A university group studying low-cost planetary exploration needs a small six-legged walking robot for trials in a sand hall and a dry yard. One operator drives it over a cable, forwards, backwards and turning on the spot. It will fall off ledges and land on its back, and must then walk on without being righted. Between trials the group wants to change the order in which the legs step. Sand and dust must stay out of the drive.

Supply, power electronics, controls and stop button sit in an operator's box, built separately to suit the robot. The tether to it is round, 7 mm thick, and has its plugs fitted before it reaches the robot.

One robot is to be built. It is a middle-priced piece of equipment: cost counts, but a broken leg in mid-trial counts more. The maker is a small prototype shop with machining, sheet-metal work, welding and 3D printing, and outside suppliers for castings, mouldings, heat treatment, coatings, circuit boards and catalogue parts.

| Need | Target or limit |
|---|---|
| Quantity | 1 a year |
| Carrying case, inside, legs in any position | 360 × 310 × 175 mm |
| Mass without tether | 1.6 kg aimed at, 2.0 kg at most |
| Speed on a level floor | 0.4 m/s |
| Step to climb | 65 mm |
| Slope to climb | 20° |
| Clearance under the body on a flat floor, either way up | 35 mm |
| Supply | 12 V, 15 W in steady walking |
| Landing knock | 52 N upward on one foot, about three times the robot's weight |
| Pull on the tether | 100 N |
| Leg timing | resettable in the workshop, in steps of 10° or finer |

The designer's answer:

**A 65 mm step out of a 175 mm case**

The step and the case pull against each other. The largest wheel the case takes has a radius of 87.5 mm. Against a 65 mm edge its contact normal leans acos(22.5/87.5) = 75° from upright, so it pushes at the step instead of climbing it. Jointed legs could step up, but they need two or three actuators each, and they must also work upside down. A leg that simply rotates, with spokes longer than the body is deep on both sides, needs one axle and doesn't care which way up it is.

How many spokes? With three, each ending in a foot that reaches 18.5° round, the axle sinks between steps to 87.5 × cos 50.75° = 55 mm at best, even at the case's full height. A body half 19 mm thick with screw heads of 1.65 mm then clears the floor by under 35 mm. Four spokes at a radius of only 77.5 mm keep the axle at about 60 mm or higher. I take four.

With each side's three legs in one plane, the axles would be 155 mm apart and the robot 465 mm long. So the circles overlap: the middle legs turn in planes 105 mm from the centre, the end legs at 130 mm. A middle foot must then pass the end shafts, which asks for an axle pitch above 77.5 + 3 = 80.5 mm.

**Two motors or six**

At worst one level spoke lifts the whole robot: 1.79 kg × 9.81 × 0.0775 m = 1.36 N m. Any leg may be that one, so six motors would each need this torque. Four more at 169 g, less about 260 g of chains and sprockets, bring the robot to 2.2 kg. One motor a side, driving three legs, stays under the limit and still steers by unequal speeds.

Gears between the axles fit badly. One idler means gears of 43 mm in a 38 mm body, two idlers turn the leg backwards, and three make a long train. ANSI 25 chain spans the gap directly. A loop of 38 links would put the axles 79.4 mm apart, too close for the passing foot. Forty links suit 85.5 mm, with 0.45 mm to spare.

The sprocket's tooth count sets the timing steps. Thirteen teeth against four spokes give 360/52 = 6.9°. Eleven would do, with 8.2°, but raise the chain's pull by 18%. Fourteen give 12.9°, too coarse. Fifteen put the chain's edge at 15.3 + 3 = 18.3 mm from the axle, and the skin is at 18. So every sprocket has 13 teeth and every ratio is 1:1. A hole marks the tooth gap over the shaft's flat, so the timing can be counted.

If its 0.45 mm of slack gathers in one strand, a long chain sags by √(3 × 85.5 × 0.45 / 8) = 3.8 mm, and there is only 1.2 mm to the floor liner. An acetal shoe under each lifts the lower strand by 3.6 mm; shims under it take up wear. Upside down the other strand sags about 2 mm, with 1.7 mm to the lid, which still needs a liner. The short motor chain is set by sliding the motor's carrier.

The motors lie across the body, 78.5 mm long, between rails 79.6 mm apart; each gearhead's face sits 3 mm into its own rail. They can't lie in line, so one is 25.4 mm ahead of the other, which leaves 1.4 mm between one's gearhead and the other's can. Both are ahead of the middle axle. That moves the centre of mass forward by about 169 × (60.3 + 34.9) / 1790 = 9 mm, which helps against tipping over backwards on a step.

**The knock, from foot to gearhead**

With the spoke level, 52 N on a foot bends the first hole, at radius 25.4 mm, with 52 × 52.1 = 2710 N mm. The strip is 16 × 2 mm and the hole 5 mm, so the section modulus is 11 × 2² / 6 = 7.3 mm³ and the stress 370 MPa, or 590 at the hole's edge with a notch factor of about 1.6. 7075-T6 yields at about 503 MPa, so this hole, still in the model, must go; the next sees 52 × 39.4 × 1.6 / 7.3 = 450. 6061-T6, at 276, would bend, and so would 7075 at 1.5 mm, at 660 before any notch. The spokes are laser-cut along the grain, then rolled and bent cold. An inner radius of 12 mm stretches the outer fibre by 2/26 = 7.7%, near the alloy's limit, so the press is set on a spare blank and every bend is looked over for cracks. Holes in or beside the bends are drilled afterwards.

Four spokes screw to a square milled hub, between two cheeks that stop them swivelling. The hub has a D bore and one end screw, so a leg comes off by that screw, the end legs before the middle one.

The end leg's plane is 45.8 mm outside its outer bearing. There the 6 mm shaft sees 52 × 45.8 / 21.1 mm³ = 113 MPa, easy for hardened steel. The bearings stand 39.8 mm apart, one in the side plate and one in the rail. The outer one takes 112 N from the foot.

A foot landing at 45° sends back 52 × 0.0548 = 2.9 N m, which is 215 N in a chain at a pitch radius of 13.27 mm. With the spoke level it is 4.0 N m and 304 N. Two chains then bend a middle shaft with up to 304 × (6.3 + 23.5) × 16.3 / 39.8 = 3710 N mm, or about 195 MPa, which hardened steel also takes. I buy a 12 V planetary gearmotor for 0.6 N m at 60 rpm, limited to 1.5 N m by its current. Its gearhead bears 4.5 N m continuously and 6 N m briefly. Its output bearings are rated for 175 N continuously, so both knocks exceed that for an instant, and there is neither clutch nor outboard bearing. This stays open: the maker must confirm 304 N for an instant, 8 mm from the face, or an outboard bearing is needed.

**A box made without tools**

For one robot no mould or die pays. Lid, pan and end walls are laser-cut 5052 sheet, bent where needed. Side plates and rails are milled from 6 mm 6061-T6, with turned posts between them. Shafts are cut from ground stock, which already has the bearing fit. I make the sprockets from hard-anodised 7075, because twelve steel ones would add about 120 g.

Felt rings close the shaft exits, and soft foam seals the lid and end walls. The side plates stand on the pan metal to metal, and bare sheet is never flat enough to keep dust out there. So a film of non-setting sealant is wiped under each plate before its unit goes onto the pan, and renewed whenever the unit has been off. The end walls meet the plates' ends just as bare, so the same film goes onto those ends before each wall, and is renewed whenever the wall has been off. The film isn't in the model yet. The rear wall steps inward round the tether, so that the lid's seal stays clear of the lid's cable notch. A split clamp inside that wall grips the tether, which drops into an open slot with its plugs on. Four 0.75 mm² cores and six thin ones run over the motors to a junction board across the nose, with a resettable fuse for each motor. No wire crosses a joint.

Each side is built on its own plate: shafts, then chains with their sprockets, clips, posts, rail, and last the motor. Dowels place both units on the pan; walls, board, tether, lid and legs follow. A motor lifts out upward once the lid is off, the wires are unplugged, its chain is opened and its carrier's two screws are out. Re-timing a leg means taking a side unit apart.

**Against the brief**

- Quantity: met; nothing needs special tooling. Cost: not costed; quotes are needed.
- Case: met, 326 × 279 × 155 mm with the legs swept, in 360 × 310 × 175.
- Mass: the 1.6 kg aim is missed. I estimate 1.79 kg (body 1.31, legs and drive shafts 0.48), inside the 2.0 kg limit. Will the group take that? Skins a fifth thinner would save only about 0.06 of their 0.32 kg, and bearings, posts and screws leave little more to mill out of the plates, so the aim is out of reach there.
- Speed: met. Four strides of √2 × 77.5 mm make at least 0.44 m a turn, so 0.44 m/s at 60 rpm against 0.4.
- Turning on the spot: not shown. The motors can run opposite ways, but the torque that drags the feet round still needs a sum.
- Step: to be tested. The lift needs 1.36 of 1.5 N m before chain losses, a thin margin: losses above 9% need more than the bridges' 1.4 A. The robot may still somersault backwards, so its balance on the edge must be calculated first.
- Slope: to be tested for grip: bare aluminium feet need a friction of 0.36, or rubber soles. The mean torque is 1.79 × 9.81 × sin 20° × 0.44 / 2π = 0.42 N m, or 0.21 a side. Doubled for uneven steps it stays under 0.6.
- Clearance: met, about 39 mm at the lowest point against 35, either way up.
- Walking on its back: to be tested. The legs reach past both faces, but going forwards the feet then lead instead of trailing. If they catch, the toes need reshaping.
- Supply: met at the motors' rated torque, 2 × 0.56 A × 12 V plus 0.7 W for the encoders = 14.2 W of 15.
- Knock: to be tested. Shafts hold by the sums above, and spokes once their first hole is gone, but with the spoke level the flats in the sprockets' D bores bear an estimated 460 MPa against a yield of 503, a thin margin that calls for steel sprockets if the test dents them, and the gearhead's bearings are past their continuous rating.
- Tether pull: to be tested, since the rubber's grip decides it. If it slips, the jacket needs a collar ahead of the clamp.
- Timing: met, 6.9° against 10°.
- Sand: to be tested. Under the side plates and at their ends only the film of sealant keeps dust out.

I give the legs scattered phases for the first walks. The body will pitch by up to about 6°, and single spokes carry more than in a tripod gait, so they will tire sooner; their fatigue life has to be worked out before release. The same chains can be re-laid to within 3.5° of a tripod.

design.py (build123d, millimetres) builds the pieces and their assembly, and ends with product, the parts list, where each made piece names the folder of its shop programs. Its other words: bodies: what moves as one, the first standing still; joins: how the copies of a body hold; joints: a tree, each at 0 in the pose drawn; couples: gears, screws, belts and cables; rolls: how it runs on the floor; cables: drawn only; order: each copy with the way it comes from, and how far; show: about six seconds of the product at work; along: threaded on before the wire is fixed; wobbles: wheels off centre; yearly: how many are made in a year; spec: the ratings, loads, sizes and flows of such a product; drives: what moves each axis. Part 1 of 2:

FILE: design.py
"""Six-legged research walker: a flat body, and a gearmotor a side that turns three four-spoke legs by chains."""

import functools
import math

from build123d import *


# Chain: ANSI 25
CHAIN_PITCH, BUSH_D, CHAIN_PIN_D, CHAIN_PIN_L = 6.35, 3.3, 2.3, 7.9
CHAIN_INSIDE, LINK_T, INNER_LINK_H, OUTER_LINK_H = 3.18, 0.76, 6.0, 5.2
AXLE_PITCH = 85.5  # a loop of 40 links has 0.45 mm to spare on it
AXLES_X = (-AXLE_PITCH, 0, AXLE_PITCH)
# Both motors lie ahead of the middle axle, so that the robot tips forward onto a step; centre distances in pitches, for loops of 32 and 24 links
MOTOR_SPANS = {"left": 9.5, "right": 5.5}
MOTORS_X = {side: -span * CHAIN_PITCH for side, span in MOTOR_SPANS.items()}
SIDES = {"left": 1, "right": -1}

# Legs
LEG_R, SPOKES = 77.5, 4
SPOKE_W, SPOKE_T = 16, 2
SPOKE_HOLE_D, SPOKE_HOLE_PITCH, SPOKE_HOLES = 5, 12.7, 4
SPOKE_HOLES_R = [(k + 2) * SPOKE_HOLE_PITCH for k in range(SPOKE_HOLES)]
SPOKE_BEND_R = 6 * SPOKE_T  # root and knee are bent cold in 7075-T6, across the grain
ROOT_ANGLE, ROOT_GAP = 45, 0.2  # each root lies on a face of the hub's waist
HEEL, FOOT_ANGLE = 2.5, 18.5  # the foot ends this far round from its spoke
TOE_R = 1.5
HUB = 19
WAIST, WAIST_W = HUB - 2 * SPOKE_T, SPOKE_W + 0.1  # the hub's two cheeks keep the roots from swivelling
HUB_BORE_DEPTH = 14  # the shaft's end is drawn onto the floor of a D bore by one screw
MIDDLE_LEG_OUT, END_LEG_OUT = 105, 130  # leg planes from the body's middle; the middle legs pass inside the end legs

# Body
BODY_W, BODY_H, SKIN = 180, 38, 1
CREASE_X, FACET, FACET_BENDS = 104, 9.5, (20, 35, 35)
SKIRT_EDGE_Z, SKIRT_X = -1, 102
AXLE_SLOT_W, AXLE_SLOT_Z = 10, 6
NOTCH_W, NOTCH_X, NOTCH_R = 30, 103, 2
SEAM, RELIEF_W, RELIEF_DEPTH, PAN_SHORT = 0.4, 1.2, 0.6, 2  # corner seams and bend reliefs
INSIDE_Y, FLOOR_Z = BODY_W / 2 - SKIN, SKIN - BODY_H / 2

# M3 screws, all set with medium threadlocker
M3, M3_CLEAR, M3_CORE, M3_SINK = 3, 3.4, 2.5, 6.72
EDGE_THREAD, THREAD_RUNOUT = 6.5, 2
LEAD_IN, WASHER_D, WASHER_BORE, WASHER_T = 0.3, 7, 3.2, 0.5

# Side unit; x along the body, y up, z outward from the body's middle
PLATE_T, PLATE_X, PLATE_TOP, CHAIN_BAY = 6, 103, 16.5, 37
LID_PLAY, LID_LEAD_IN = 0.2, 1  # between a side plate and the lid's skirt
PLATE_OUT = INSIDE_Y - LID_PLAY - PLATE_T
RAIL_OUT = PLATE_OUT - CHAIN_BAY - PLATE_T
POSTS_X, POST_Y = (-30, 60), 1  # clear of either side's motor sprocket
POST_D, SPIGOT_D, SPIGOT_L, POST_THREAD = 8, 5.95, 2, 8
POST_SEAT_D, POST_SEAT_DEPTH = 6, 2.5
# Two ISO 2338 dowels under each rail stand in the pan, and set the frame's width and squareness
DOWEL_D, DOWEL_L, DOWEL_IN, DOWEL_SEAT_D, DOWEL_HOLE_D = 3, 8, 5.5, 2.99, 3.1
SCREW_TRAVEL = 0.6  # slots in the walls and the pan leave the locating to the dowels
LID_SCREWS_X, LID_SCREW_Z = (-65, -21, 21, 65), 10
WALL_SCREWS_Z = (-5, 10)  # the driver passes over the pan's lip
BAYS = ((-56.5, 39), (31.5, 43))  # middle and length of the side plate's pockets and the rails' windows
POCKET_Y, POCKET_H, POCKET_DEPTH, POCKET_R = -4.5, 21, 4.5, 3.5
WINDOW_Y, WINDOW_H = -1, 26
SILL_ROOM_L, SILL_ROOM_H = 8, 3.5  # the rails' lower corners clear the sill gaskets

# Shafts of 6 h6 ground stock, and bearings F686-2RS, 6 x 13 x 5, in seats of fit M7 and trapped by their flanges
BEARING_BORE, BEARING_D, BEARING_W, INNER_RING_D, FLANGE_D, FLANGE_W = 6, 13, 5, 8.2, 15, 1.1
BALL_D, SEAT_D, SEAT_DEPTH, LIP_D = 2, 12.99, 4.1, 6.6
FELT_D, FELT_BORE, FELT_T, FELT_SEAT_D = 11.3, 5.4, 1, 11  # as cut; seat and shaft squeeze the felt by 15%
SHAFT_D, SHAFT_CHAMFER, SHAFT_START = 5.99, 0.5, RAIL_OUT + 1
SHAFT_FLAT, HUB_FLAT_L, SHAFT_THREAD = 2.5, HUB_BORE_DEPTH + 1, 8
INNER_CHAMFER = SHAFT_CHAMFER + LEAD_IN  # deeper than the flat, so that the flat too has a lead-in for the sprockets
RAIL_RACE, PLATE_RACE = RAIL_OUT + PLATE_T + FLANGE_W, PLATE_OUT - FLANGE_W
# Hubs and sprockets have the D bore of a 6 x 5.5 motor shaft, with a lead-in at every mouth
HUB_BORE, SPROCKET_BORE, D_FLAT = 6.02, 6.04, 2.52
D_CUTTER, D_RUN = 3, 3.6  # the cutter runs out past both corners of the shaft's flat

# Sprockets: 13 teeth to ISO 606 for ANSI 25 chain; a set screw takes up the D bore's play, and a hole marks the tooth gap over the flat
TEETH, TOOTH_W, TIP_D, TIP_TAPER = 13, 2.8, 29.5, (1.5, 0.4)
ROLLER_SEAT_R, ROLLER_SEAT_ANGLE, FLANK_R, FLANK_ANGLE = 1.7, 130, 6, 30
BOSS_D, SPROCKET_L, SET_SCREW_Z, MARK_D, MARK_R = 12, 10, -5.5, 2, 8.8
BOSS_END = SPROCKET_L - TOOTH_W / 2
PITCH_R = CHAIN_PITCH / 2 / math.sin(math.pi / TEETH)
TOOTH_ANGLE = 360 / TEETH

# The middle shaft's three sprockets lie against each other in the middle of the bay, and sleeves fill each shaft to the inner rings
STACK_START = (RAIL_RACE + PLATE_RACE - 3 * SPROCKET_L) / 2
MOTOR_CHAIN, CENTRE_CHAIN, OUTER_CHAIN = STACK_START + TOOTH_W / 2, STACK_START + SPROCKET_L + BOSS_END, STACK_START + 2 * SPROCKET_L + BOSS_END
SLEEVE_D, SLEEVE_BORE, END_PLAY = 8, 6.1, 0.2
# An E-clip DIN 6799 5 holds each shaft both ways: inward by its ring on the rail's bearing, outward by sprockets and sleeves on the side plate's
CLIP_BORE, CLIP_D, CLIP_T, CLIP_MOUTH, CLIP_PLAY = 5, 11, 0.7, 4.1, 0.2
CLIP_OUT = STACK_START - CLIP_PLAY - CLIP_T
GROOVE_D, GROOVE_W, GROOVE_START = 4.96, 0.75, CLIP_OUT - SHAFT_START  # 5 h11, next to the rail's bearing, where the shaft carries no torque
SLEEVES = {"Clip ring": round(CLIP_OUT - RAIL_RACE - END_PLAY, 2), "Short sleeve": round(STACK_START - RAIL_RACE - END_PLAY, 2),
           "Medium sleeve": SPROCKET_L, "Long sleeve": 2 * SPROCKET_L}

# A shoe lifts the lower strand of each long chain off the floor, and the upper strand sags into the loop
# The shoe stands on a shim, which slides out toward the rail once the screws are slack; three more fit under it, and take up 0.8 mm of chain
SHOE_X, SHOE_L, SHOE_H, SHOE_R = AXLE_PITCH / 2, 30, 3.8, 60
TRACK_W, TRACK_EDGE, LUG_W, LUG_H = 9, 4, 8, 10
SHOE_SCREWS_X, SHIM_T = (-9, 9), 1
LUG_Z = TRACK_EDGE - TRACK_W - LUG_W / 2
LUG_SHIM_L, LUG_SHIM_GRIP = 26, 2  # an outer chain's shim lies under the lug alone, so that it comes free short of the motor's chain
# A liner covers the pan under the chains
LINER_L, LINER_W, LINER_T, LINER_R = 150, 35, 0.5, 2
LINER_OUT = PLATE_OUT - CHAIN_BAY / 2
SHOE_Y = FLOOR_Z + LINER_T + SHIM_T

# Gearmotor: 26 mm planetary face with a 12 mm pilot, four M3 holes on a circle of 20, and a 6 x 5.5 shaft in two ball bearings
GEARHEAD_D, GEARHEAD_L, CAN_D, CAN_L, ENCODER_D, ENCODER_L = 26, 35.5, 22, 34, 20, 9
PILOT_D, PILOT_L, MOTOR_SCREW_CIRCLE, MOTOR_THREAD = 11.98, 2, 20, 6.5
OUTPUT_L, OUTPUT_IN, OUTPUT_FLAT_L = 18.5, 8, 12
OUTLET_W, OUTLET_Y = 4, CAN_D / 2
PILOT_SEAT_D, CHANNEL_DEPTH, MOTOR_POCKET_D, MOTOR_POCKET_DEPTH = 12, 3, 29, 3.5
MOTOR_FACE = RAIL_OUT + CHANNEL_DEPTH
OUTLET_BACK = GEARHEAD_L + CAN_L + ENCODER_L / 2

# The motor's carrier hangs in a notch of the rail by two slotted ears: it slides to set the short chain, and lifts out with motor and sprocket
CARRIER_L, CARRIER_W, CARRIER_BELOW, CARRIER_R, CHANNEL_W = 46, 24, 12, 1.5, 27
CHANNEL_TOP = 8  # above it the channel is an arch round the gearhead, and a bridge of full thickness joins the ears
EAR_Y, EAR_H, EAR_SCREW_PITCH, EAR_THREAD, CARRIER_TRAVEL = 12, 3, 36, 5.3, 2
BED_L, BED_W, BED_BELOW = 56, 29, 12.5

# End walls and gaskets
WALL_T, WELL_X, WELL_W = 1.5, 90, 42
# Soft closed-cell EPDM, ASTM D1056 2A0, squeezed by a quarter at 15 kPa: 30 N seats the lid; drawn free and flat
GASKET_T, GASKET_W, GASKET_R = 2, 3, 2
GASKET_LAP = (GASKET_W - WALL_T) / 2
GASKET_X, GASKET_Y = PLATE_X + WALL_T + GASKET_LAP, PLATE_OUT + (PLATE_T - LID_LEAD_IN + GASKET_W) / 2

# Tether entry: a split clamp behind a slot in the rear wall, so that the tether drops in with its plugs on
TETHER_D, TETHER_Y, TETHER_Z, TETHER_SLOT_W = 7, 9, 9.5, 11
GROMMET_D, GROMMET_L, CLAMP_BORE = 10, 12, 9.4  # the clamp squeezes the grommet's wall by 20%
CLAMP_L, CLAMP_W, SADDLE_H, CAP_H = 10, 26, 13.5, PLATE_TOP - TETHER_Z
SADDLE_SCREWS, CAP_SCREWS_X = [(x, -9) for x in (-4, 4)], (-8.5, 8.5)

# Junction board: it lies across the nose, ahead of the motors
BOARD_L, BOARD_W, BOARD_T, BOARD_R, BOARD_HOLE_D, BOARD_X = 72, 26, 1.6, 3, 3.2, -88
BOARD_HOLES = [(x, y) for x in (-32, 32) for y in (-9, 9)]
STANDOFFS = [(BOARD_X + y, -x) for x, y in BOARD_HOLES]
STANDOFF_D, STANDOFF_L = 4.2, 6
BOARD_Z = STANDOFF_L - BODY_H / 2
# JST sockets: poles, pitch, board hole, length, width, height, mated height, housing's offset from the pins
SOCKETS = {
    "VH": (4, 3.96, 1.7, 15.8, 8.5, 9.4, 16.5, -0.55),
    "PH": (6, 2.0, 0.75, 13.9, 4.5, 6, 8, -0.55),
    "XH": (6, 2.5, 0.95, 17.4, 5.75, 7, 9.8, -0.5),
}
SOCKET_WALL, SOCKET_FLOOR, SOCKET_TAIL, KEY_W, DETENT = 0.7, 2, 3.2, 3, 0.4
# Reference: series, x, y, turn
PORTS = {"J1": ("VH", 0, -7, 0), "J2": ("PH", 0, 7.5, 0), "J3": ("XH", -18, 7.5, 0), "J4": ("XH", 18, 7.5, 180)}
# The tether's 0.75 mm2 cores and its bundle of thin ones, a motor's AWG 22 and AWG 26 wires, and their way over the motors
CORE_D, BUNDLE_D, MOTOR_WIRE_D, ENCODER_WIRE_D, WIRE_PITCH = 1.8, 3, 1.3, 1, 1.5
JACKET_END, WIRE_Z, BUNDLE_Z = 15, 15.8, 13

# Timing of the chains: each marked tooth gap stands so many teeth on from straight up (middle shafts) or straight down (the others)
# This first version has no tripod gait, and each leg has its own phase; the same chains laid at (0, 5, 0) give a tripod within 3.5 degrees
STATIONS = dict(zip(("front", "middle", "rear"), AXLES_X))
TIMING = {"left": (9, 2, 10), "right": (6, 10, 1)}
MOTOR_TIMING = 6

DOWN = (Align.CENTER, Align.CENTER, Align.MAX)
UP = (Align.CENTER, Align.CENTER, Align.MIN)


def polar(length, degrees, start=(0, 0)):
    return start[0] + length * math.cos(math.radians(degrees)), start[1] + length * math.sin(math.radians(degrees))


def setback(radius, degrees):
    """From a bend's sharp corner to where its arc begins."""
    return radius * math.tan(math.radians(abs(degrees)) / 2)


def nose(depth=0.0):
    """The three upper corners of the body's end, so far under its outer face."""
    first, second, third = FACET_BENDS
    crease = (CREASE_X - setback(depth, first), BODY_H / 2 - depth)
    shoulder = polar(FACET - setback(depth, first) - setback(depth, second), -first, crease)
    return [crease, shoulder, polar(FACET - setback(depth, second) - setback(depth, third), -first - second, shoulder)]


def both_ends(half):
    """A line of corners, with its mirror image in x before it."""
    return [(-x, y) for x, y in reversed(half)] + half


def lid_line():
    corners = nose(SKIN / 2)
    return both_ends([*corners, (corners[-1][0], -nose()[-1][1] - SEAM)])


def pan_line():
    crease, shoulder, brow = nose(SKIN / 2)
    edge = polar(-PAN_SHORT, -sum(FACET_BENDS[:2]), brow)
    return both_ends([(x, -z) for x, z in (crease, shoulder, edge)])


def rear_wall_line():
    """Seen from above, across the body: two wings and the well between them."""
    wing, back, side = PLATE_X + WALL_T / 2, WELL_X - WALL_T / 2, (WELL_W + WALL_T) / 2
    return [(x, y) for y, x in both_ends([(side, back), (side, wing), (INSIDE_Y - SEAM, wing)])]


def folded(corners, thickness):
    """The section of a sheet whose middle runs through the corners, bent to an inner radius of one thickness."""
    with BuildSketch() as section:
        with BuildLine():
            FilletPolyline(*corners, radius=1.5 * thickness)
        trace(line_width=thickness)
    return section.sketch


def skirt():
    """The lid's side below its bend: down to the axles between them, and full depth beyond them."""
    top = BODY_H / 2 - 2 * SKIN
    crease, shoulder, brow = nose()
    ear_x = AXLE_PITCH + AXLE_SLOT_W / 2
    lower = [(x, -z) for x, z in (brow, shoulder, crease)]
    half = [(ear_x, SKIRT_EDGE_Z), (ear_x, -BODY_H / 2), *reversed(lower), brow, shoulder, (CREASE_X + 2 * SKIN / math.tan(math.radians(FACET_BENDS[0])), top)]
    with BuildSketch() as side:
        Polygon(*half, *[(-x, z) for x, z in reversed(half)], align=None)
        with Locations(*[(x, 0) for x in AXLES_X]):
            SlotCenterToCenter(2 * AXLE_SLOT_Z, AXLE_SLOT_W, rotation=90, mode=Mode.SUBTRACT)
        with Locations(*[(x, LID_SCREW_Z) for x in LID_SCREWS_X]):
            Circle(M3_CLEAR / 2, mode=Mode.SUBTRACT)
    return side.sketch


def tapped_hole(depth):
    """A blind M3 hole below z = 0: the thread, and the core hole past it."""
    with BuildPart() as hole:
        Cylinder(M3 / 2, depth, align=DOWN)
        Cylinder(M3_CORE / 2, depth + THREAD_RUNOUT, align=DOWN)
    return hole.part


def d_bore(d):
    """The section of a D bore, with its flat toward +x."""
    with BuildSketch() as bore:
        Circle(d / 2)
        with Locations((D_FLAT, 0)):
            Rectangle(d, d, align=(Align.MIN, Align.CENTER), mode=Mode.SUBTRACT)
        with Locations((D_FLAT - D_CUTTER / 2, 0)):
            SlotCenterToCenter(D_RUN, D_CUTTER, rotation=90)
    return bore.sketch


def turned(profile):
    """A solid of revolution about z, from (radius, z) corners."""
    with BuildPart() as body:
        with BuildSketch(Plane.XZ):
            Polygon(*profile, align=None)
        revolve(axis=Axis.Z)
    return body.part


def ring(d, bore, length):
    return turned([(bore / 2, 0), (d / 2, 0), (d / 2, length), (bore / 2, length)])


# ---------------------------------------------------------------- Body

def make_lid():
    flat_y, bend_z = INSIDE_Y - SKIN, BODY_H / 2 - 2 * SKIN
    with BuildPart() as lid:
        extrude(Plane.XZ * folded(lid_line(), SKIN), amount=INSIDE_Y - SEAM, both=True)
        with BuildSketch():
            with Locations((0, flat_y + SKIN), (0, -flat_y - SKIN)):
                Rectangle(2 * SKIRT_X, 2 * SKIN)
            with GridLocations(2 * SKIRT_X + RELIEF_W, 2 * (flat_y + SKIN), 2, 2):
                Rectangle(RELIEF_W, 2 * (SKIN + RELIEF_DEPTH))
            with Locations((NOTCH_X, 0)):
                RectangleRounded(BODY_H, NOTCH_W, NOTCH_R, align=(Align.MIN, Align.CENTER))
        extrude(amount=BODY_H, both=True, mode=Mode.SUBTRACT)
        for way in (1, -1):
            with BuildSketch(Plane.YZ):
                with Locations((way * flat_y, bend_z)):
                    Circle(2 * SKIN)
                    Circle(SKIN, mode=Mode.SUBTRACT)
                    Rectangle(BODY_H, BODY_H, align=(Align.MIN if way > 0 else Align.MAX, Align.MIN), mode=Mode.INTERSECT)
            extrude(amount=SKIRT_X, both=True)
            extrude(Plane.XZ.offset(-way * INSIDE_Y) * skirt(), amount=SKIN, dir=(0, way, 0))
    return lid.part


FRAME_Y = (-PLATE_OUT - PLATE_T / 2, -RAIL_OUT - PLATE_T / 2, RAIL_OUT + PLATE_T / 2, PLATE_OUT + PLATE_T / 2)
PAN_SCREWS = [(x, y) for y in FRAME_Y for x in AXLES_X]
WALL_SCREWS = [(y, z) for y in FRAME_Y for z in WALL_SCREWS_Z]
# Along a side unit and outward: the screws of its two shoes, whose lugs face each other's chain
SHOE_PLANES = ((-1, OUTER_CHAIN), (1, CENTRE_CHAIN))
UNIT_SHOE_SCREWS = [(way * SHOE_X + x, plane - way * LUG_Z) for way, plane in SHOE_PLANES for x in SHOE_SCREWS_X]
SHOE_SCREWS = [(hand * x, -hand * out) for hand in SIDES.values() for x, out in UNIT_SHOE_SCREWS]
DOWELS = [(hand * x, -hand * (RAIL_OUT + PLATE_T / 2)) for hand in SIDES.values() for x in POSTS_X]


def frame_slots(across_and_along):
    """Slots, across the body, for screws into the edges of the side units; those at the side plates are forks."""
    with BuildSketch() as slots:
        for across, along in across_and_along:
            mouth = 2 * M3_CLEAR * (abs(across) > PLATE_OUT)
            with Locations((across + math.copysign(mouth / 2, across), along)):
                SlotCenterToCenter(SCREW_TRAVEL + mouth, M3_CLEAR)
    return slots.sketch


def pan_slots():
    return frame_slots([(y, x) for x, y in PAN_SCREWS]).rotate(Axis.Z, 90)


def tether_slot():
    with BuildSketch() as slot:
        with Locations((TETHER_Y, TETHER_Z + TETHER_SLOT_W / 2)):
            SlotCenterToCenter(TETHER_SLOT_W, TETHER_SLOT_W, rotation=90)
        with Locations((TETHER_Y, TETHER_Z)), Locations(*SADDLE_SCREWS):
            Circle(M3_CLEAR / 2)
    return slot.sketch


def make_belly_pan():
    with BuildPart() as pan:
        extrude(Plane.XZ * folded(pan_line(), SKIN), amount=INSIDE_Y - SEAM, both=True)
        extrude(pan_slots(), amount=-BODY_H, mode=Mode.SUBTRACT)
        with Locations(*STANDOFFS):  # for M3 clinch standoffs
            Hole(STANDOFF_D / 2)
        with Locations(*DOWELS):
            Hole(DOWEL_HOLE_D / 2)
        with Locations(*SHOE_SCREWS):
            Hole(M3_CLEAR / 2)
    return pan.part


def make_front_wall():
    with BuildPart() as wall:
        with BuildSketch():
            Rectangle(2 * (INSIDE_Y - SEAM), 2 * PLATE_TOP)
            add(frame_slots(WALL_SCREWS), mode=Mode.SUBTRACT)
        extrude(amount=WALL_T)
    return wall.part


def make_rear_wall():
    with BuildPart() as wall:
        extrude(folded(rear_wall_line(), WALL_T), amount=PLATE_TOP, both=True)
        with BuildSketch(Plane.YZ):
            add(frame_slots(WALL_SCREWS))
            add(tether_slot())
        extrude(amount=PLATE_X + WALL_T, mode=Mode.SUBTRACT)
    return wall.part


def gasket_edge(inset, y):
    """A gasket's edge over the rear wall, so far in from its outer one: from one side, round the well, to the other."""
    wing, side, back = GASKET_X - inset, WELL_W / 2 - GASKET_LAP + inset, WELL_X + GASKET_LAP - inset
    half = [(wing, y), (wing, side), (back, side)]
    return [(u, -v) for u, v in half] + half[::-1]


def make_lid_gasket():
    with BuildPart() as gasket:
        with BuildSketch() as frame:
            for inset, mode in ((0, Mode.ADD), (GASKET_W, Mode.SUBTRACT)):
                x, y = GASKET_X - inset, GASKET_Y - inset
                Polygon(*gasket_edge(inset, y), (-x, y), (-x, -y), align=None, mode=mode)
            fillet(frame.vertices(), GASKET_R)
        extrude(amount=GASKET_T)
    return gasket.part


def make_front_sill_gasket():
    with BuildPart() as gasket:
        with BuildSketch():
            with Locations((GASKET_W / 2 - GASKET_X, 0)):
                Rectangle(GASKET_W, 2 * PLATE_OUT)
        extrude(amount=GASKET_T)
    return gasket.part


def make_rear_sill_gasket():
    with BuildPart() as gasket:
        with BuildSketch() as band:
            Polygon(*gasket_edge(0, PLATE_OUT), *reversed(gasket_edge(GASKET_W, PLATE_OUT)), align=None)
            fillet(band.vertices().filter_by_position(Axis.Y, -WELL_W, WELL_W), GASKET_R)
        extrude(amount=GASKET_T)
    return gasket.part


def clamp_outline(height):
    """Half of the tether's clamp, from the split up to a height (or down, if that is negative)."""
    with BuildSketch() as outline:
        with Locations((0, height / 2)):
            Rectangle(CLAMP_W, abs(height))
        Circle(CLAMP_BORE / 2, mode=Mode.SUBTRACT)
    return outline.sketch


def across_split(height):
    return [Plane((x, height, -CLAMP_L / 2), z_dir=(0, 1, 0)) for x in CAP_SCREWS_X]


def make_tether_saddle():
    with BuildPart() as saddle:
        extrude(clamp_outline(-SADDLE_H), amount=-CLAMP_L)
        with Locations(*SADDLE_SCREWS, *across_split(0)):
            add(tapped_hole(EDGE_THREAD), mode=Mode.SUBTRACT)
    return saddle.part


def make_tether_cap():
    with BuildPart() as cap:
        extrude(clamp_outline(CAP_H), amount=-CLAMP_L)
        with Locations(*across_split(CAP_H)):
            CounterSinkHole(M3_CLEAR / 2, M3_SINK / 2, CAP_H, 90)
    return cap.part


# ---------------------------------------------------------------- Side unit

def edge_holes():
    """Mouth and outward direction of the tapped holes in the edges of a side plate or rail."""
    ends = [((way * PLATE_X, y, PLATE_T / 2), (way, 0, 0)) for way in (-1, 1) for y in WALL_SCREWS_Z]
    return ends + [((x, FLOOR_Z, PLATE_T / 2), (0, -1, 0)) for x in AXLES_X]


POSTS = [(x, POST_Y) for x in POSTS_X]


def frame_plate(bay_face, far_face):
    """What side plate and rail share: the outline, the seats and screws of the posts, and the holes in the edges."""
    with BuildPart() as plate:
        with BuildSketch():
            with Locations((0, FLOOR_Z)):
                Rectangle(2 * PLATE_X, PLATE_TOP - FLOOR_Z, align=(Align.CENTER, Align.MIN))
        extrude(amount=PLATE_T)
        with Locations(*POSTS), Locations(bay_face):
            CounterSinkHole(POST_SEAT_D / 2, POST_SEAT_D / 2 + LEAD_IN, POST_SEAT_DEPTH, 90)
        with Locations(*POSTS), Locations(far_face):
            CounterSinkHole(M3_CLEAR / 2, M3_SINK / 2, PLATE_T, 90)
        with Locations(*[Plane(at, z_dir=way) for at, way in edge_holes()]):
            add(tapped_hole(EDGE_THREAD), mode=Mode.SUBTRACT)
    return plate.part


LOW_FACE, HIGH_FACE = Plane((0, 0, 0), (1, 0, 0), (0, 0, -1)), Plane.XY.offset(PLATE_T)
MOTOR_SCREWS = [polar(MOTOR_SCREW_CIRCLE / 2, 45 + 90 * k) for k in range(4)]
EAR_SCREWS_X = (-EAR_SCREW_PITCH / 2, EAR_SCREW_PITCH / 2)
SEATS_X = {side: hand * MOTORS_X[side] for side, hand in SIDES.items()}  # each motor's place along its own unit
DOWEL_SEATS = [((x, FLOOR_Z, PLATE_T / 2), (0, -1, 0)) for x in POSTS_X]


def ear_holes(side):
    return [((SEATS_X[side] + x, EAR_Y, PLATE_T / 2), (0, 1, 0)) for x in EAR_SCREWS_X]


def rail_cuts(side):
    """Centre, length and height of the window in the rear half, the carrier's bed and notch, and the room for the sill gaskets."""
    seat, (window_x, window_l) = SEATS_X[side], BAYS[SIDES[side] > 0]
    return [((window_x, WINDOW_Y), window_l, WINDOW_H), ((seat, PLATE_TOP), BED_L, 2 * (PLATE_TOP - EAR_Y)),
            ((seat, (PLATE_TOP - BED_BELOW) / 2), BED_W, PLATE_TOP + BED_BELOW),
            *[((way * PLATE_X, FLOOR_Z - SILL_ROOM_H / 2), 2 * SILL_ROOM_L, 3 * SILL_ROOM_H) for way in (-1, 1)]]


def make_side_plate():
    with BuildPart() as plate:
        add(frame_plate(LOW_FACE, HIGH_FACE))
        chamfer(plate.edges().filter_by(Axis.X).group_by(Axis.Y)[-1].sort_by(Axis.Z)[-1], LID_LEAD_IN)
        with Locations(LOW_FACE), Locations(*[(x, 0) for x in AXLES_X]):
            CounterSinkHole(SEAT_D / 2, SEAT_D / 2 + LEAD_IN, SEAT_DEPTH, 90)
            CounterBoreHole(LIP_D / 2, FELT_SEAT_D / 2, SEAT_DEPTH + FELT_T, PLATE_T)
        with BuildSketch():
            for x, length in BAYS:
                with Locations((x, POCKET_Y)):
                    RectangleRounded(length, POCKET_H, POCKET_R)
        extrude(amount=POCKET_DEPTH, mode=Mode.SUBTRACT)
        with Locations(*[(x, LID_SCREW_Z) for x in LID_SCREWS_X]):
            Hole(M3 / 2)
    return plate.part


def rail(side):
    with BuildPart() as plate:
        add(frame_plate(HIGH_FACE, LOW_FACE))
        with Locations(HIGH_FACE), Locations(*[(x, 0) for x in AXLES_X]):
            CounterSinkHole(SEAT_D / 2, SEAT_D / 2 + LEAD_IN, PLATE_T, 90)
        with Locations(LOW_FACE), Locations((SEATS_X[side], 0)):
            Hole(MOTOR_POCKET_D / 2, MOTOR_POCKET_DEPTH)
        with BuildSketch():
            for centre, length, height in rail_cuts(side):
                with Locations(centre):
                    RectangleRounded(length, height, POCKET_R)
        extrude(amount=PLATE_T, mode=Mode.SUBTRACT)
        with Locations(*[Plane(at, z_dir=way) for at, way in ear_holes(side)]):
            add(tapped_hole(EAR_THREAD), mode=Mode.SUBTRACT)
        with Locations(*[Plane(at, z_dir=way) for at, way in DOWEL_SEATS]):
            CounterSinkHole(DOWEL_SEAT_D / 2, DOWEL_SEAT_D / 2 + LEAD_IN, DOWEL_L, 90)
    return plate.part


def make_left_rail():
    return rail("left")


def make_right_rail():
    return rail("right")


def carrier_outline():
    half = [(CARRIER_W / 2, -CARRIER_BELOW), (CARRIER_W / 2, EAR_Y), (CARRIER_L / 2, EAR_Y), (CARRIER_L / 2, EAR_Y + EAR_H)]
    with BuildSketch() as outline:
        Polygon(*both_ends(half), align=None)
        fillet(outline.vertices().group_by(Axis.Y)[0], POCKET_R)
    return outline.sketch


def make_motor_carrier():
    with BuildPart() as carrier:
        with BuildSketch() as outline:
            add(carrier_outline())
            fillet(outline.vertices().group_by(Axis.Y)[-2].sort_by(Axis.X)[1:-1], CARRIER_R)
        extrude(amount=PLATE_T)
        with BuildSketch():
            Circle(CHANNEL_W / 2)
            with Locations((0, CHANNEL_TOP)):
                Rectangle(CHANNEL_W, CARRIER_L, align=(Align.CENTER, Align.MAX))
        extrude(amount=CHANNEL_DEPTH, mode=Mode.SUBTRACT)
        with Locations(LOW_FACE.offset(-CHANNEL_DEPTH)):
            CounterSinkHole(PILOT_SEAT_D / 2, PILOT_SEAT_D / 2 + LEAD_IN, PLATE_T, 90)
        with Locations(HIGH_FACE), Locations(*MOTOR_SCREWS):
            CounterSinkHole(M3_CLEAR / 2, M3_SINK / 2, PLATE_T, 90)
        with BuildSketch(Plane.XZ.offset(-EAR_Y)):
            with Locations(*[(x, PLATE_T / 2) for x in EAR_SCREWS_X]):
                SlotCenterToCenter(CARRIER_TRAVEL, M3_CLEAR)
        extrude(amount=-EAR_H, mode=Mode.SUBTRACT)
    return carrier.part


def make_post():
    spigot, end = SPIGOT_D / 2, CHAIN_BAY + SPIGOT_L
    with BuildPart() as post:
        Cylinder(POST_D / 2, CHAIN_BAY, align=UP)
        with Locations((0, 0, -SPIGOT_L)):
            Cylinder(spigot, end + SPIGOT_L, align=UP)
        rims = post.edges().filter_by(GeomType.CIRCLE).sort_by(Axis.Z)
        chamfer([rims[0], rims[-1]], LEAD_IN)
        with Locations(Plane.XY.offset(end), LOW_FACE.offset(SPIGOT_L)):
            add(tapped_hole(POST_THREAD), mode=Mode.SUBTRACT)
    return post.part


def shoe_track():
    """The section that the chain runs on: an arc over the shoe's base."""
    with BuildSketch() as track:
        Rectangle(SHOE_L, LUG_H, align=(Align.CENTER, Align.MIN))
        with Locations((0, SHOE_H - SHOE_R)):
            Circle(SHOE_R, mode=Mode.INTERSECT)
    return track.sketch


def make_chain_shoe():
    """The chain runs along x, in the plane z = 0."""
    with BuildPart() as shoe:
        extrude(Plane.XY.offset(TRACK_EDGE) * shoe_track(), amount=-TRACK_W)
        with Locations((0, LUG_H / 2, LUG_Z)):
            Box(SHOE_L, LUG_H, LUG_W)
        with Locations(*[Plane((x, 0, LUG_Z), z_dir=(0, -1, 0)) for x in SHOE_SCREWS_X]):
            Hole(M3 / 2)
    return shoe.part


def shim(length, width):
    """The shoe's screws stand on the x axis, and their slots are open toward the side plate, at -y."""
    with BuildPart() as plate:
        with BuildSketch():
            with Locations((0, -LUG_W / 2)):
                RectangleRounded(length, width, SHIM_T, align=(Align.CENTER, Align.MIN))
                with Locations(*[(x, 0) for x in SHOE_SCREWS_X]):
                    SlotCenterToCenter(LUG_W, M3_CLEAR, rotation=90, mode=Mode.SUBTRACT)
        extrude(amount=SHIM_T)
    return plate.part


def make_shoe_shim():
    return shim(SHOE_L, LUG_W + TRACK_W)


def make_lug_shim():
    return shim(LUG_SHIM_L, LUG_W + LUG_SHIM_GRIP)


def make_chain_liner():
    with BuildPart() as liner:
        with BuildSketch():
            RectangleRounded(LINER_L, LINER_W, LINER_R)
            with Locations(*[(x, LINER_OUT - out) for x, out in UNIT_SHOE_SCREWS]):
                Circle(M3_CLEAR / 2, mode=Mode.SUBTRACT)
        extrude(amount=LINER_T)
    return liner.part


def make_felt_washer():
    with BuildPart() as washer:
        with BuildSketch():
            Circle(FELT_D / 2)
            Circle(FELT_BORE / 2, mode=Mode.SUBTRACT)
        extrude(amount=FELT_T)
    return washer.part


# ---------------------------------------------------------------- Drive

def shaft_sizes(leg_out, chain):
    """A shaft's length, and that of its inner flat, whose end places the outermost sprocket."""
    return leg_out - HUB / 2 + HUB_BORE_DEPTH - SHAFT_START, chain + TOOTH_W / 2 - SHAFT_START


SHAFTS = {"Middle shaft": shaft_sizes(MIDDLE_LEG_OUT, OUTER_CHAIN), "End shaft": shaft_sizes(END_LEG_OUT, OUTER_CHAIN), "End shaft B": shaft_sizes(END_LEG_OUT, CENTRE_CHAIN)}


def shaft(length, flat_l):
    """Round in the outer bearing and its felt; both flats lie in one plane."""
    with BuildPart() as rod:
        Cylinder(SHAFT_D / 2, length, align=UP)
        chamfer(rod.edges().sort_by(Axis.Z)[0], INNER_CHAMFER)
        chamfer(rod.edges().sort_by(Axis.Z)[-1], SHAFT_CHAMFER)
        with Locations((0, 0, GROOVE_START)):
            add(ring(2 * SHAFT_D, GROOVE_D, GROOVE_W), mode=Mode.SUBTRACT)
        with Locations((SHAFT_FLAT + SHAFT_D / 2, 0, 0)):
            Box(SHAFT_D, SHAFT_D, flat_l, align=UP, mode=Mode.SUBTRACT)
        with Locations((SHAFT_FLAT + SHAFT_D / 2, 0, length)):
            Box(SHAFT_D, SHAFT_D, HUB_FLAT_L, align=DOWN, mode=Mode.SUBTRACT)
        with Locations((0, 0, length)):
            add(tapped_hole(SHAFT_THREAD), mode=Mode.SUBTRACT)
    return rod.part


def make_middle_shaft():
    return shaft(*SHAFTS["Middle shaft"])


def make_end_shaft():
    return shaft(*SHAFTS["End shaft"])


def make_end_shaft_b():
    return shaft(*SHAFTS["End shaft B"])


def sleeve(length):
    with BuildPart() as tube:
        Cylinder(SLEEVE_D / 2, length, align=UP)
        Hole(SLEEVE_BORE / 2)
    return tube.part


def make_clip_ring():
    return sleeve(SLEEVES["Clip ring"])


def make_short_sleeve():
    return sleeve(SLEEVES["Short sleeve"])


def make_medium_sleeve():
    return sleeve(SLEEVES["Medium sleeve"])


def make_long_sleeve():
    return sleeve(SLEEVES["Long sleeve"])


def gap_flank(inset=0.0):
    """The upper half of the tooth gap on +x, so far into the gap: the seat's end, the flank's centre and the flank's end."""
    way = 180 - ROLLER_SEAT_ANGLE / 2
    centre = polar(ROLLER_SEAT_R + FLANK_R, way, (PITCH_R, 0))
    return polar(ROLLER_SEAT_R - inset, way, (PITCH_R, 0)), centre, polar(FLANK_R + inset, way + 180 + FLANK_ANGLE, centre)


def make_sprocket():
    tip, face, (taper, ease) = TIP_D / 2, TOOTH_W / 2, TIP_TAPER
    seat, _, flank = gap_flank()
    with BuildSketch() as gap:
        with BuildLine():
            ThreePointArc(seat, (PITCH_R - ROLLER_SEAT_R, 0), (seat[0], -seat[1]))
            RadiusArc(seat, flank, -FLANK_R)
            RadiusArc((seat[0], -seat[1]), (flank[0], -flank[1]), FLANK_R)
            Line(flank, (flank[0], -flank[1]))
        make_face()
    with BuildPart() as wheel:
        add(turned([(0, -BOSS_END), (BOSS_D / 2 - LEAD_IN, -BOSS_END), (BOSS_D / 2, LEAD_IN - BOSS_END), (BOSS_D / 2, -face), (tip - taper, -face),
                    (tip, ease - face), (tip, face - ease), (tip - taper, face), (0, face)]))
        with BuildSketch():
            with PolarLocations(0, TEETH):
                add(gap.sketch)
            with Locations((MARK_R, 0)):
                Circle(MARK_D / 2)
        extrude(amount=face, both=True, mode=Mode.SUBTRACT)
        extrude(d_bore(SPROCKET_BORE), amount=BOSS_END, both=True, mode=Mode.SUBTRACT)
        mouth = wheel.faces().sort_by(Axis.Z)[-1].inner_wires().sort_by(SortBy.LENGTH)[-1]
        chamfer(mouth.edges(), LEAD_IN)
        with Locations(LOW_FACE.offset(BOSS_END)):
            CounterSinkHole(D_CUTTER / 2, SPROCKET_BORE / 2 + LEAD_IN, SPROCKET_L, 90)
        with Locations((0, 0, SET_SCREW_Z)):
            Cylinder(M3 / 2, BOSS_D, rotation=(0, 90, 0), align=UP, mode=Mode.SUBTRACT)
    return wheel.part


# ---------------------------------------------------------------- Legs

def make_hub():
    with BuildPart() as hub:
        Box(HUB, HUB, HUB)
        with BuildSketch():
            Rectangle(HUB, HUB)
            Rectangle(WAIST, WAIST, mode=Mode.SUBTRACT)
        extrude(amount=WAIST_W / 2, both=True, mode=Mode.SUBTRACT)
        extrude(Plane.XY.offset(-HUB / 2) * d_bore(HUB_BORE), amount=HUB_BORE_DEPTH, mode=Mode.SUBTRACT)
        with Locations(LOW_FACE.offset(HUB / 2)):
            CounterSinkHole(M3_CLEAR / 2, HUB_BORE / 2 + LEAD_IN, HUB, 90)
        with Locations((0, 0, HUB / 2)):
            CounterSinkHole(M3_CLEAR / 2, M3_SINK / 2, HUB, 90)
        with PolarLocations(0, SPOKES // 2, angular_range=180):
            Cylinder(M3 / 2, WAIST, rotation=(0, 90, 0), mode=Mode.SUBTRACT)
    return hub.part


ROOT_START = (ROOT_GAP - WAIST / 2, (WAIST + SPOKE_T) / 2)
SHANK_START = math.hypot(ROOT_START[1], ROOT_START[1]) + setback(SPOKE_BEND_R + SPOKE_T / 2, ROOT_ANGLE)


def spoke_run():
    """Root, shank and heel, each with the bend that follows it: (straight, inner radius, angle). The sole is an arc about the axle."""
    knee = SPOKE_BEND_R + SPOKE_T / 2
    arm = LEG_R - SPOKE_T / 2 - knee
    knee_r = math.hypot(arm, HEEL)
    lean = math.degrees(math.asin(knee / knee_r) + math.atan(HEEL / arm))
    root = ROOT_START[1] - ROOT_START[0] - setback(SPOKE_BEND_R + SPOKE_T / 2, ROOT_ANGLE)
    shank = math.sqrt(knee_r ** 2 - knee ** 2) - SHANK_START
    return [(root, SPOKE_BEND_R, ROOT_ANGLE), (shank, SPOKE_BEND_R, -90 - lean), (HEEL, LEG_R - SPOKE_T, lean - FOOT_ANGLE)]


def make_spoke():
    with BuildPart() as spoke:
        with BuildSketch():
            with BuildLine():
                at, heading = ROOT_START, 0
                for straight, radius, angle in spoke_run():
                    line = PolarLine(at, straight, heading)
                    at, heading = JernArc(line @ 1, line % 1, radius + SPOKE_T / 2, angle) @ 1, heading + angle
            trace(line_width=SPOKE_T)
        extrude(amount=SPOKE_W / 2, both=True)
        toe = spoke.faces().sort_by_distance(at)[0]
        fillet(toe.edges().sort_by(SortBy.LENGTH)[:2], TOE_R)
        with BuildSketch(Plane.XZ.rotated((0, 0, ROOT_ANGLE))):
            with Locations(*[(r, 0) for r in SPOKE_HOLES_R]):
                Circle(SPOKE_HOLE_D / 2)
        extrude(amount=SPOKE_T, both=True, mode=Mode.SUBTRACT)
        with BuildSketch(Plane.XZ):
            Circle(M3_CLEAR / 2)
        extrude(amount=-WAIST, mode=Mode.SUBTRACT)
    return spoke.part


# ---------------------------------------------------------------- Electrics

def socket_pins(series):
    poles, pitch = SOCKETS[series][:2]
    return [((k - (poles - 1) / 2) * pitch, 0) for k in range(poles)]


def make_junction_board():
    with BuildPart() as board:
        with BuildSketch():
            RectangleRounded(BOARD_L, BOARD_W, BOARD_R)
            with Locations(*BOARD_HOLES):
                Circle(BOARD_HOLE_D / 2, mode=Mode.SUBTRACT)
            for series, x, y, turn in PORTS.values():
                with Locations(Location((x, y), turn)), Locations(*socket_pins(series)):
                    Circle(SOCKETS[series][2] / 2, mode=Mode.SUBTRACT)
        extrude(amount=BOARD_T)
    return board.part


# ---------------------------------------------------------------- Bought parts

def make_socket(series):
    """A JST header in its catalogue's outer sizes, without its contacts"""
    _, _, hole, length, width, height, _, shift = SOCKETS[series]
    with BuildPart() as socket:
        with Locations((0, shift)):
            Box(length, width, height, align=UP)
        with Locations((0, 0, SOCKET_FLOOR)):
            add(make_plug(series), mode=Mode.SUBTRACT)
        with Locations(*socket_pins(series)):
            Box(hole * 2 / 3, hole * 2 / 3, SOCKET_TAIL, align=DOWN)
    return socket.part


def make_plug(series):
    _, _, _, length, width, height, mated, shift = SOCKETS[series]
    with BuildPart() as plug:
        with Locations((0, shift)):
            Box(length - 2 * SOCKET_WALL, width - 2 * SOCKET_WALL, mated - SOCKET_FLOOR, align=UP)
        with Locations((0, shift + width / 4)):  # the key
            Box(KEY_W, width / 2, mated - SOCKET_FLOOR, align=UP)
        with Locations((0, shift - width / 2 + SOCKET_WALL, SOCKET_FLOOR)):  # the detent
            Cylinder(DETENT, KEY_W, rotation=(0, 90, 0))
        with Locations((0, shift, height - SOCKET_FLOOR)):
            Box(length, width, mated - height, align=UP)
    return plug.part


def make_gearmotor():
    with BuildPart() as motor:
        Cylinder(PILOT_D / 2, PILOT_L, align=UP)
        Cylinder(GEARHEAD_D / 2, GEARHEAD_L, align=DOWN)
        Cylinder(CAN_D / 2, GEARHEAD_L + CAN_L, align=DOWN)
        Cylinder(ENCODER_D / 2, GEARHEAD_L + CAN_L + ENCODER_L, align=DOWN)
        chamfer(motor.edges().sort_by(Axis.Z)[0], 1)
        with Locations((0, OUTLET_Y / 2, -OUTLET_BACK)):
            Box(OUTLET_W, OUTLET_Y, ENCODER_L)
        with Locations((0, 0, -OUTPUT_IN)):
            Cylinder(BEARING_BORE / 2, OUTPUT_IN + PILOT_L, align=UP, mode=Mode.SUBTRACT)
        with Locations(*MOTOR_SCREWS):
            Hole(M3 / 2, MOTOR_THREAD)
    return motor.part


def make_motor_shaft():
    with BuildPart() as output:
        with Locations((0, 0, -OUTPUT_IN)):
            Cylinder(SHAFT_D / 2, OUTPUT_IN + OUTPUT_L, align=UP)
        chamfer(output.edges().sort_by(Axis.Z)[-1], SHAFT_CHAMFER)
        with Locations((SHAFT_FLAT + SHAFT_D / 2, 0, OUTPUT_L)):
            Box(SHAFT_D, SHAFT_D, OUTPUT_FLAT_L, align=DOWN, mode=Mode.SUBTRACT)
    return output.part


def strand(a, b, lifted=False):
    """The pins between a and b, on a straight line or over the shoe; a strand's slack is left out"""
    links, way = round((b - a).length / CHAIN_PITCH), Edge.make_line(a, b)
    if lifted:
        radius = SHOE_R + INNER_LINK_H / 2
        crown = SHOE_Y + SHOE_H + INNER_LINK_H / 2 + CHAIN_PITCH ** 2 / (8 * radius)
        slope = math.atan((crown + PITCH_R) / SHOE_X)
        way = Wire(FilletPolyline(a, (SHOE_X, crown + radius / math.cos(slope) - radius), b, radius=radius).edges())
    return [way @ (k / links) for k in range(1, links)]


def make_chain(span, shoe=False):
    """A closed loop round the middle shaft's sprocket, at the origin, and another so far along x."""
    tooth = lambda k: Vector(polar(PITCH_R, 90 + k * TOOTH_ANGLE))
    first = [tooth(k) for k in range(TEETH // 2 + 2)]
    second = [Vector(span, 0) - pin for pin in first]
    pins = first + strand(first[-1], second[0], shoe) + second + strand(second[-1], first[0])
    middles = [Location((a + b) / 2, math.degrees(math.atan2((b - a).Y, (b - a).X))) for a, b in zip(pins, pins[1:] + pins[:1])]
    with BuildPart() as chain:
        for layer, height in enumerate((INNER_LINK_H, OUTER_LINK_H)):
            with BuildSketch(Plane.XY.offset(CHAIN_INSIDE / 2 + layer * LINK_T), Plane.XY.offset(-CHAIN_INSIDE / 2 - (layer + 1) * LINK_T)):
                with Locations(*middles[layer::2]):
                    SlotCenterToCenter(CHAIN_PITCH, height)
            extrude(amount=LINK_T)
        with Locations(*pins):
            Cylinder(BUSH_D / 2, CHAIN_INSIDE)
            Cylinder(CHAIN_PIN_D / 2, CHAIN_PIN_L)
    return chain.part


def make_outer_ring():
    """The flange's outer face is at z = 0; the seals lie a little below the faces."""
    bore, seal, rim, sunk = INNER_RING_D / 2, BEARING_D / 2 - 1, BEARING_D / 2, 0.2
    with BuildPart() as ring:
        add(turned([(bore, sunk), (seal, sunk), (seal, 0), (FLANGE_D / 2, 0), (FLANGE_D / 2, FLANGE_W), (rim, FLANGE_W), (rim, BEARING_W - sunk),
                    (rim - sunk, BEARING_W), (seal, BEARING_W), (seal, BEARING_W - sunk), (bore, BEARING_W - sunk)]))
        add(make_inner_ring(), mode=Mode.SUBTRACT)
    return ring.part

def make_inner_ring():
    with BuildPart() as ring:
        Cylinder(INNER_RING_D / 2, BEARING_W, align=UP)
        with Locations((0, 0, BEARING_W / 2)):  # the row of balls, as a band
            Cylinder(INNER_RING_D / 2 + BALL_D / 2, BALL_D)
        Hole(BEARING_BORE / 2)
    return ring.part


def make_grommet():
    return ring(GROMMET_D, TETHER_D, GROMMET_L)


def make_washer():
    """ISO 7089 M3."""
    return ring(WASHER_D, WASHER_BORE, WASHER_T)


def make_shaft_clip():
    """DIN 6799, open toward +x, without the reliefs between its three lugs"""
    with BuildPart() as clip:
        with BuildSketch():
            Circle(CLIP_D / 2)
            Circle(CLIP_BORE / 2, mode=Mode.SUBTRACT)
            Rectangle(CLIP_D, CLIP_MOUTH, align=(Align.MIN, Align.CENTER), mode=Mode.SUBTRACT)
        extrude(amount=CLIP_T)
    return clip.part


def hex_socket(across, top, depth):
    with BuildPart() as socket:
        with BuildSketch(Plane.XY.offset(top)):
            RegularPolygon(across / 2, 6, major_radius=False)
        extrude(amount=-depth)
    return socket.part


def screw_tip(length):
    return [(M3 / 2, 0.35 - length), (M3 / 2 - 0.35, -length), (0, -length)]


@functools.cache
def make_button_screw(length):
    """ISO 7380 M3."""
    with BuildPart() as screw:
        with BuildSketch(Plane.XZ):
            with BuildLine():
                Polyline((2.85, 0.25), (2.85, 0), (M3 / 2, 0), *screw_tip(length), (0, 1.65), (1.25, 1.65))
                RadiusArc((1.25, 1.65), (2.85, 0.25), 3)
            make_face()
        revolve(axis=Axis.Z)
        add(hex_socket(2, 1.65, 1.1), mode=Mode.SUBTRACT)
    return screw.part


def make_countersunk_screw(length):
    """ISO 10642 M3."""
    with BuildPart() as screw:
        add(turned([(0, 0), (M3_SINK / 2, 0), (M3 / 2, (M3 - M3_SINK) / 2), *screw_tip(length)]))
        add(hex_socket(2, 0, 1.3), mode=Mode.SUBTRACT)
    return screw.part


def make_set_screw(length):
    """ISO 4026 M3."""
    with BuildPart() as screw:
        add(turned([(0, 0), (M3 / 2, 0), *screw_tip(length)]))
        add(hex_socket(1.5, 0, 1.5), mode=Mode.SUBTRACT)
    return screw.part


def make_dowel():
    """ISO 2338."""
    with BuildPart() as pin:
        Cylinder(DOWEL_D / 2, DOWEL_L, align=UP)
        chamfer(pin.edges().filter_by(GeomType.CIRCLE), LEAD_IN)
    return pin.part


def make_standoff():
    """A clinch standoff, without its flush head"""
    return ring(STANDOFF_D, M3, STANDOFF_L)


# ---------------------------------------------------------------- Places

SCREW_L, MOTOR_SCREW_L, POST_SCREW_L, EAR_SCREW_L, SHOE_SCREW_L, CAP_SCREW_L, HUB_SCREW_L, SET_SCREW_L = 6, 8, 10, 8, 10, 12, 12, 4
BODY = Pos(0, 0, LEG_R)
FLIP, ABOUT_Y, ALONG_X, ALONG_Y = Rot(180, 0, 0), Rot(0, 180, 0), Rot(0, 90, 0), Rot(-90, 0, 0)
UNITS = [BODY * Rot(0, 0, 90 - 90 * hand) * Rot(90, 0, 0) for hand in SIDES.values()]  # the right unit is the left one turned half round, but for its rail and motor


def across(x, angle, out):
    """On the cross axis at x, turned counter-clockwise as seen from the left, so far to the left; z points left."""
    return BODY * Pos(x, 0, 0) * Rot(90, 0, 0) * Rot(0, 0, angle) * Pos(0, 0, out)


class Axle:
    """A shaft of one side, with what turns on it."""

    def __init__(self, side, station, x, timing):
        self.side, self.hand, self.station, self.x = side, SIDES[side], station, x
        self.name = f"{side} {station}" + (" leg" if station in STATIONS else "")
        self.angle = (270 if x else 90) + timing * TOOTH_ANGLE
        self.leg_out = END_LEG_OUT if x else MIDDLE_LEG_OUT
        self.shaft = "Middle shaft" if not x else "End shaft" if x * self.hand < 0 else "End shaft B"

    def at(self, out):
        """So far out from the body's middle, with z outward and x toward the shaft's flats."""
        return across(self.x, self.angle, self.hand * out) * Rot(90 - 90 * self.hand, 0, 0)

    def spokes(self):
        return [across(self.x, self.angle + k * 360 / SPOKES, self.hand * self.leg_out) for k in range(SPOKES)]

    def sprocket(self, plane):
        """Those of the motor's chain have their boss outward."""
        return self.at(plane) * FLIP if plane == MOTOR_CHAIN else self.at(plane)

    def chain(self, plane):
        """Where the loop lies that joins this shaft to the middle one."""
        return across(0, 0, self.hand * plane) * Rot(0, 180 * (self.x < 0), 0)

    def sleeves(self):
        """Name and inner end of each: one at either bearing, and on an end shaft those that stand in for the middle shaft's other two sprockets."""
        fillers = {"Middle shaft": [], "End shaft": [("Long sleeve", 0)], "End shaft B": [("Medium sleeve", 0), ("Medium sleeve", 2)]}[self.shaft]
        return [("Clip ring", RAIL_RACE + END_PLAY), *[(name, STACK_START + k * SPROCKET_L) for name, k in [*fillers, ("Short sleeve", 3)]]]


LEGS = [Axle(side, station, x, timing) for side in SIDES for (station, x), timing in zip(STATIONS.items(), TIMING[side])]
MIDDLES, ENDS = [leg for leg in LEGS if not leg.x], [leg for leg in LEGS if leg.x]
MOTORS = [Axle(side, "motor", x, MOTOR_TIMING) for side, x in MOTORS_X.items()]
# Each chain: its name, driver, follower and plane
LOOPS = [(f"{motor.side.capitalize()} motor chain-1", motor, middle, MOTOR_CHAIN) for motor, middle in zip(MOTORS, MIDDLES)]
LEG_LOOPS = [(f"Leg chain-{n}", MIDDLES[end.hand < 0], end, OUTER_CHAIN if end.shaft == "End shaft" else CENTRE_CHAIN) for n, end in enumerate(ENDS, 1)]
LOOPS += LEG_LOOPS
WHEELS = [(axle, plane) for _, driver, follower, plane in LOOPS for axle in (driver, follower)]
RACES = [place for leg in LEGS for place in (leg.at(RAIL_RACE) * FLIP, leg.at(PLATE_RACE))]
SPACERS = {name: [(leg, out) for leg in LEGS for kind, out in leg.sleeves() if kind == name] for name in SLEEVES}
BOARD = BODY * Pos(BOARD_X, 0, BOARD_Z) * Rot(0, 0, -90)
PORT_PLACES = {ref: BOARD * Pos(x, y, BOARD_T) * Rot(0, 0, turn) for ref, (_, x, y, turn) in PORTS.items()}
CARRIERS = [unit * Pos(x, 0, RAIL_OUT) for unit, x in zip(UNITS, SEATS_X.values())]
EARS = [carrier * Pos(x, EAR_Y + EAR_H, PLATE_T / 2) * ALONG_Y for carrier in CARRIERS for x in EAR_SCREWS_X]
SHOES = [unit * place for unit in UNITS for place in (Pos(-SHOE_X, SHOE_Y, OUTER_CHAIN), Pos(SHOE_X, SHOE_Y, CENTRE_CHAIN) * ABOUT_Y)]
LUG_SHIMS, SHOE_SHIMS = [[unit * Pos(way * SHOE_X, SHOE_Y - SHIM_T, plane - way * LUG_Z) * ALONG_Y for unit in UNITS] for way, plane in SHOE_PLANES]
ENTRY = BODY * Plane.YZ.offset(WELL_X - WALL_T).location * Pos(TETHER_Y, TETHER_Z)

if __name__ == "__main__":
    side_plate, post, felt, dowel = make_side_plate(), make_post(), make_felt_washer(), make_dowel()
    carrier, shoe, liner = make_motor_carrier(), make_chain_shoe(), make_chain_liner()
    shoe_shim, lug_shim, shaft_clip, clip_ring = make_shoe_shim(), make_lug_shim(), make_shaft_clip(), make_clip_ring()
    middle_shaft, end_shaft, end_shaft_b, wheel = make_middle_shaft(), make_end_shaft(), make_end_shaft_b(), make_sprocket()
    short_sleeve, medium_sleeve, long_sleeve = make_short_sleeve(), make_medium_sleeve(), make_long_sleeve()
    hub, spoke, gearmotor, motor_shaft = make_hub(), make_spoke(), make_gearmotor(), make_motor_shaft()
    leg_chain, outer_ring, inner_ring = make_chain(AXLE_PITCH, shoe=True), make_outer_ring(), make_inner_ring()
    screw, sunk_screw, set_screw = make_button_screw(SCREW_L), make_countersunk_screw(POST_SCREW_L), make_set_screw(SET_SCREW_L)
    motor_screw, hub_screw, washer, standoff = make_countersunk_screw(MOTOR_SCREW_L), make_countersunk_screw(HUB_SCREW_L), make_washer(), make_standoff()
    motor_socket, motor_plug, seated = make_socket("XH"), make_plug("XH"), Pos(0, 0, SOCKET_FLOOR)
    wall_faces = [BODY * Rot(0, 0, turn) * Plane.YZ.offset(PLATE_X).location for turn in (180, 0)]

    assembly = Compound(children=[
        BODY * make_belly_pan(),  # Belly pan-1
        BODY * make_lid(),  # Lid-1
        BODY * Pos(0, 0, BODY_H / 2 - SKIN - GASKET_T) * make_lid_gasket(),  # Lid gasket-1
        BODY * Pos(0, 0, FLOOR_Z) * make_front_sill_gasket(),  # Front sill gasket-1
        BODY * Pos(0, 0, FLOOR_Z) * make_rear_sill_gasket(),  # Rear sill gasket-1
        wall_faces[0] * make_front_wall(),  # Front wall-1
        BODY * make_rear_wall(),  # Rear wall-1
        *[unit * Pos(0, 0, PLATE_OUT) * side_plate for unit in UNITS],  # Side plate
        UNITS[0] * Pos(0, 0, RAIL_OUT) * make_left_rail(),  # Left rail-1
        UNITS[1] * Pos(0, 0, RAIL_OUT) * make_right_rail(),  # Right rail-1
        *[BODY * Pos(x, y, FLOOR_Z + DOWEL_IN - DOWEL_L) * dowel for x, y in DOWELS],  # Dowel
        *[unit * Pos(x, y, RAIL_OUT + PLATE_T) * post for unit in UNITS for x, y in POSTS],  # Post
        *[unit * Pos(0, FLOOR_Z, LINER_OUT) * ALONG_Y * liner for unit in UNITS],  # Chain liner
        *[place * lug_shim for place in LUG_SHIMS],  # Lug shim
        *[place * shoe_shim for place in SHOE_SHIMS],  # Shoe shim
        *[place * shoe for place in SHOES],  # Chain shoe
        *[place * carrier for place in CARRIERS],  # Motor carrier
        *[leg.at(PLATE_OUT + SEAT_DEPTH) * felt for leg in LEGS],  # Felt washer
        *[place * outer_ring for place in RACES],  # Bearing outer ring
        *[place * inner_ring for place in RACES],  # Bearing inner ring
        *[place * Pos(0, 0, CHANNEL_DEPTH) * gearmotor for place in CARRIERS],  # Gearmotor
        *[motor.at(MOTOR_FACE) * motor_shaft for motor in MOTORS],  # Gearmotor shaft
        MOTORS[0].chain(MOTOR_CHAIN) * make_chain(-MOTORS[0].x),  # Left motor chain-1
        MOTORS[1].chain(MOTOR_CHAIN) * make_chain(-MOTORS[1].x),  # Right motor chain-1
        *[end.chain(plane) * leg_chain for _, _, end, plane in LEG_LOOPS],  # Leg chain
        *[leg.at(SHAFT_START) * middle_shaft for leg in MIDDLES],  # Middle shaft
        *[leg.at(SHAFT_START) * end_shaft for leg in ENDS if leg.shaft == "End shaft"],  # End shaft
        *[leg.at(SHAFT_START) * end_shaft_b for leg in ENDS if leg.shaft == "End shaft B"],  # End shaft B
        *[axle.sprocket(plane) * wheel for axle, plane in WHEELS],  # Sprocket
        *[axle.sprocket(plane) * Pos(SHAFT_FLAT + SET_SCREW_L, 0, SET_SCREW_Z) * ALONG_X * set_screw for axle, plane in WHEELS],  # Set screw
        *[leg.at(CLIP_OUT) * shaft_clip for leg in LEGS],  # Shaft clip
        *[leg.at(out) * clip_ring for leg, out in SPACERS["Clip ring"]],  # Clip ring
        *[leg.at(out) * short_sleeve for leg, out in SPACERS["Short sleeve"]],  # Short sleeve
        *[leg.at(out) * medium_sleeve for leg, out in SPACERS["Medium sleeve"]],  # Medium sleeve
        *[leg.at(out) * long_sleeve for leg, out in SPACERS["Long sleeve"]],  # Long sleeve
        *[leg.at(leg.leg_out) * hub for leg in LEGS],  # Hub
        *[leg.at(leg.leg_out + HUB / 2) * hub_screw for leg in LEGS],  # Hub screw
        *[place * spoke for leg in LEGS for place in leg.spokes()],  # Spoke
        *[place * Pos(0, HUB / 2, 0) * ALONG_Y * screw for leg in LEGS for place in leg.spokes()],  # Spoke screw
        *[place * Pos(x, y, PLATE_T) * motor_screw for place in CARRIERS for x, y in MOTOR_SCREWS],  # Motor screw
        *[unit * Pos(x, y, RAIL_OUT) * FLIP * sunk_screw for unit in UNITS for x, y in POSTS],  # Rail screw
        *[unit * Pos(x, y, PLATE_OUT + PLATE_T) * sunk_screw for unit in UNITS for x, y in POSTS],  # Plate screw
        *[place * washer for place in EARS],  # Carrier washer
        *[place * Pos(0, 0, WASHER_T) * make_button_screw(EAR_SCREW_L) for place in EARS],  # Carrier screw
        *[unit * Pos(x, LID_SCREW_Z, BODY_W / 2) * screw for unit in UNITS for x in LID_SCREWS_X],  # Lid screw
        *[BODY * Pos(x, y, -BODY_H / 2) * FLIP * screw for x, y in PAN_SCREWS],  # Pan screw
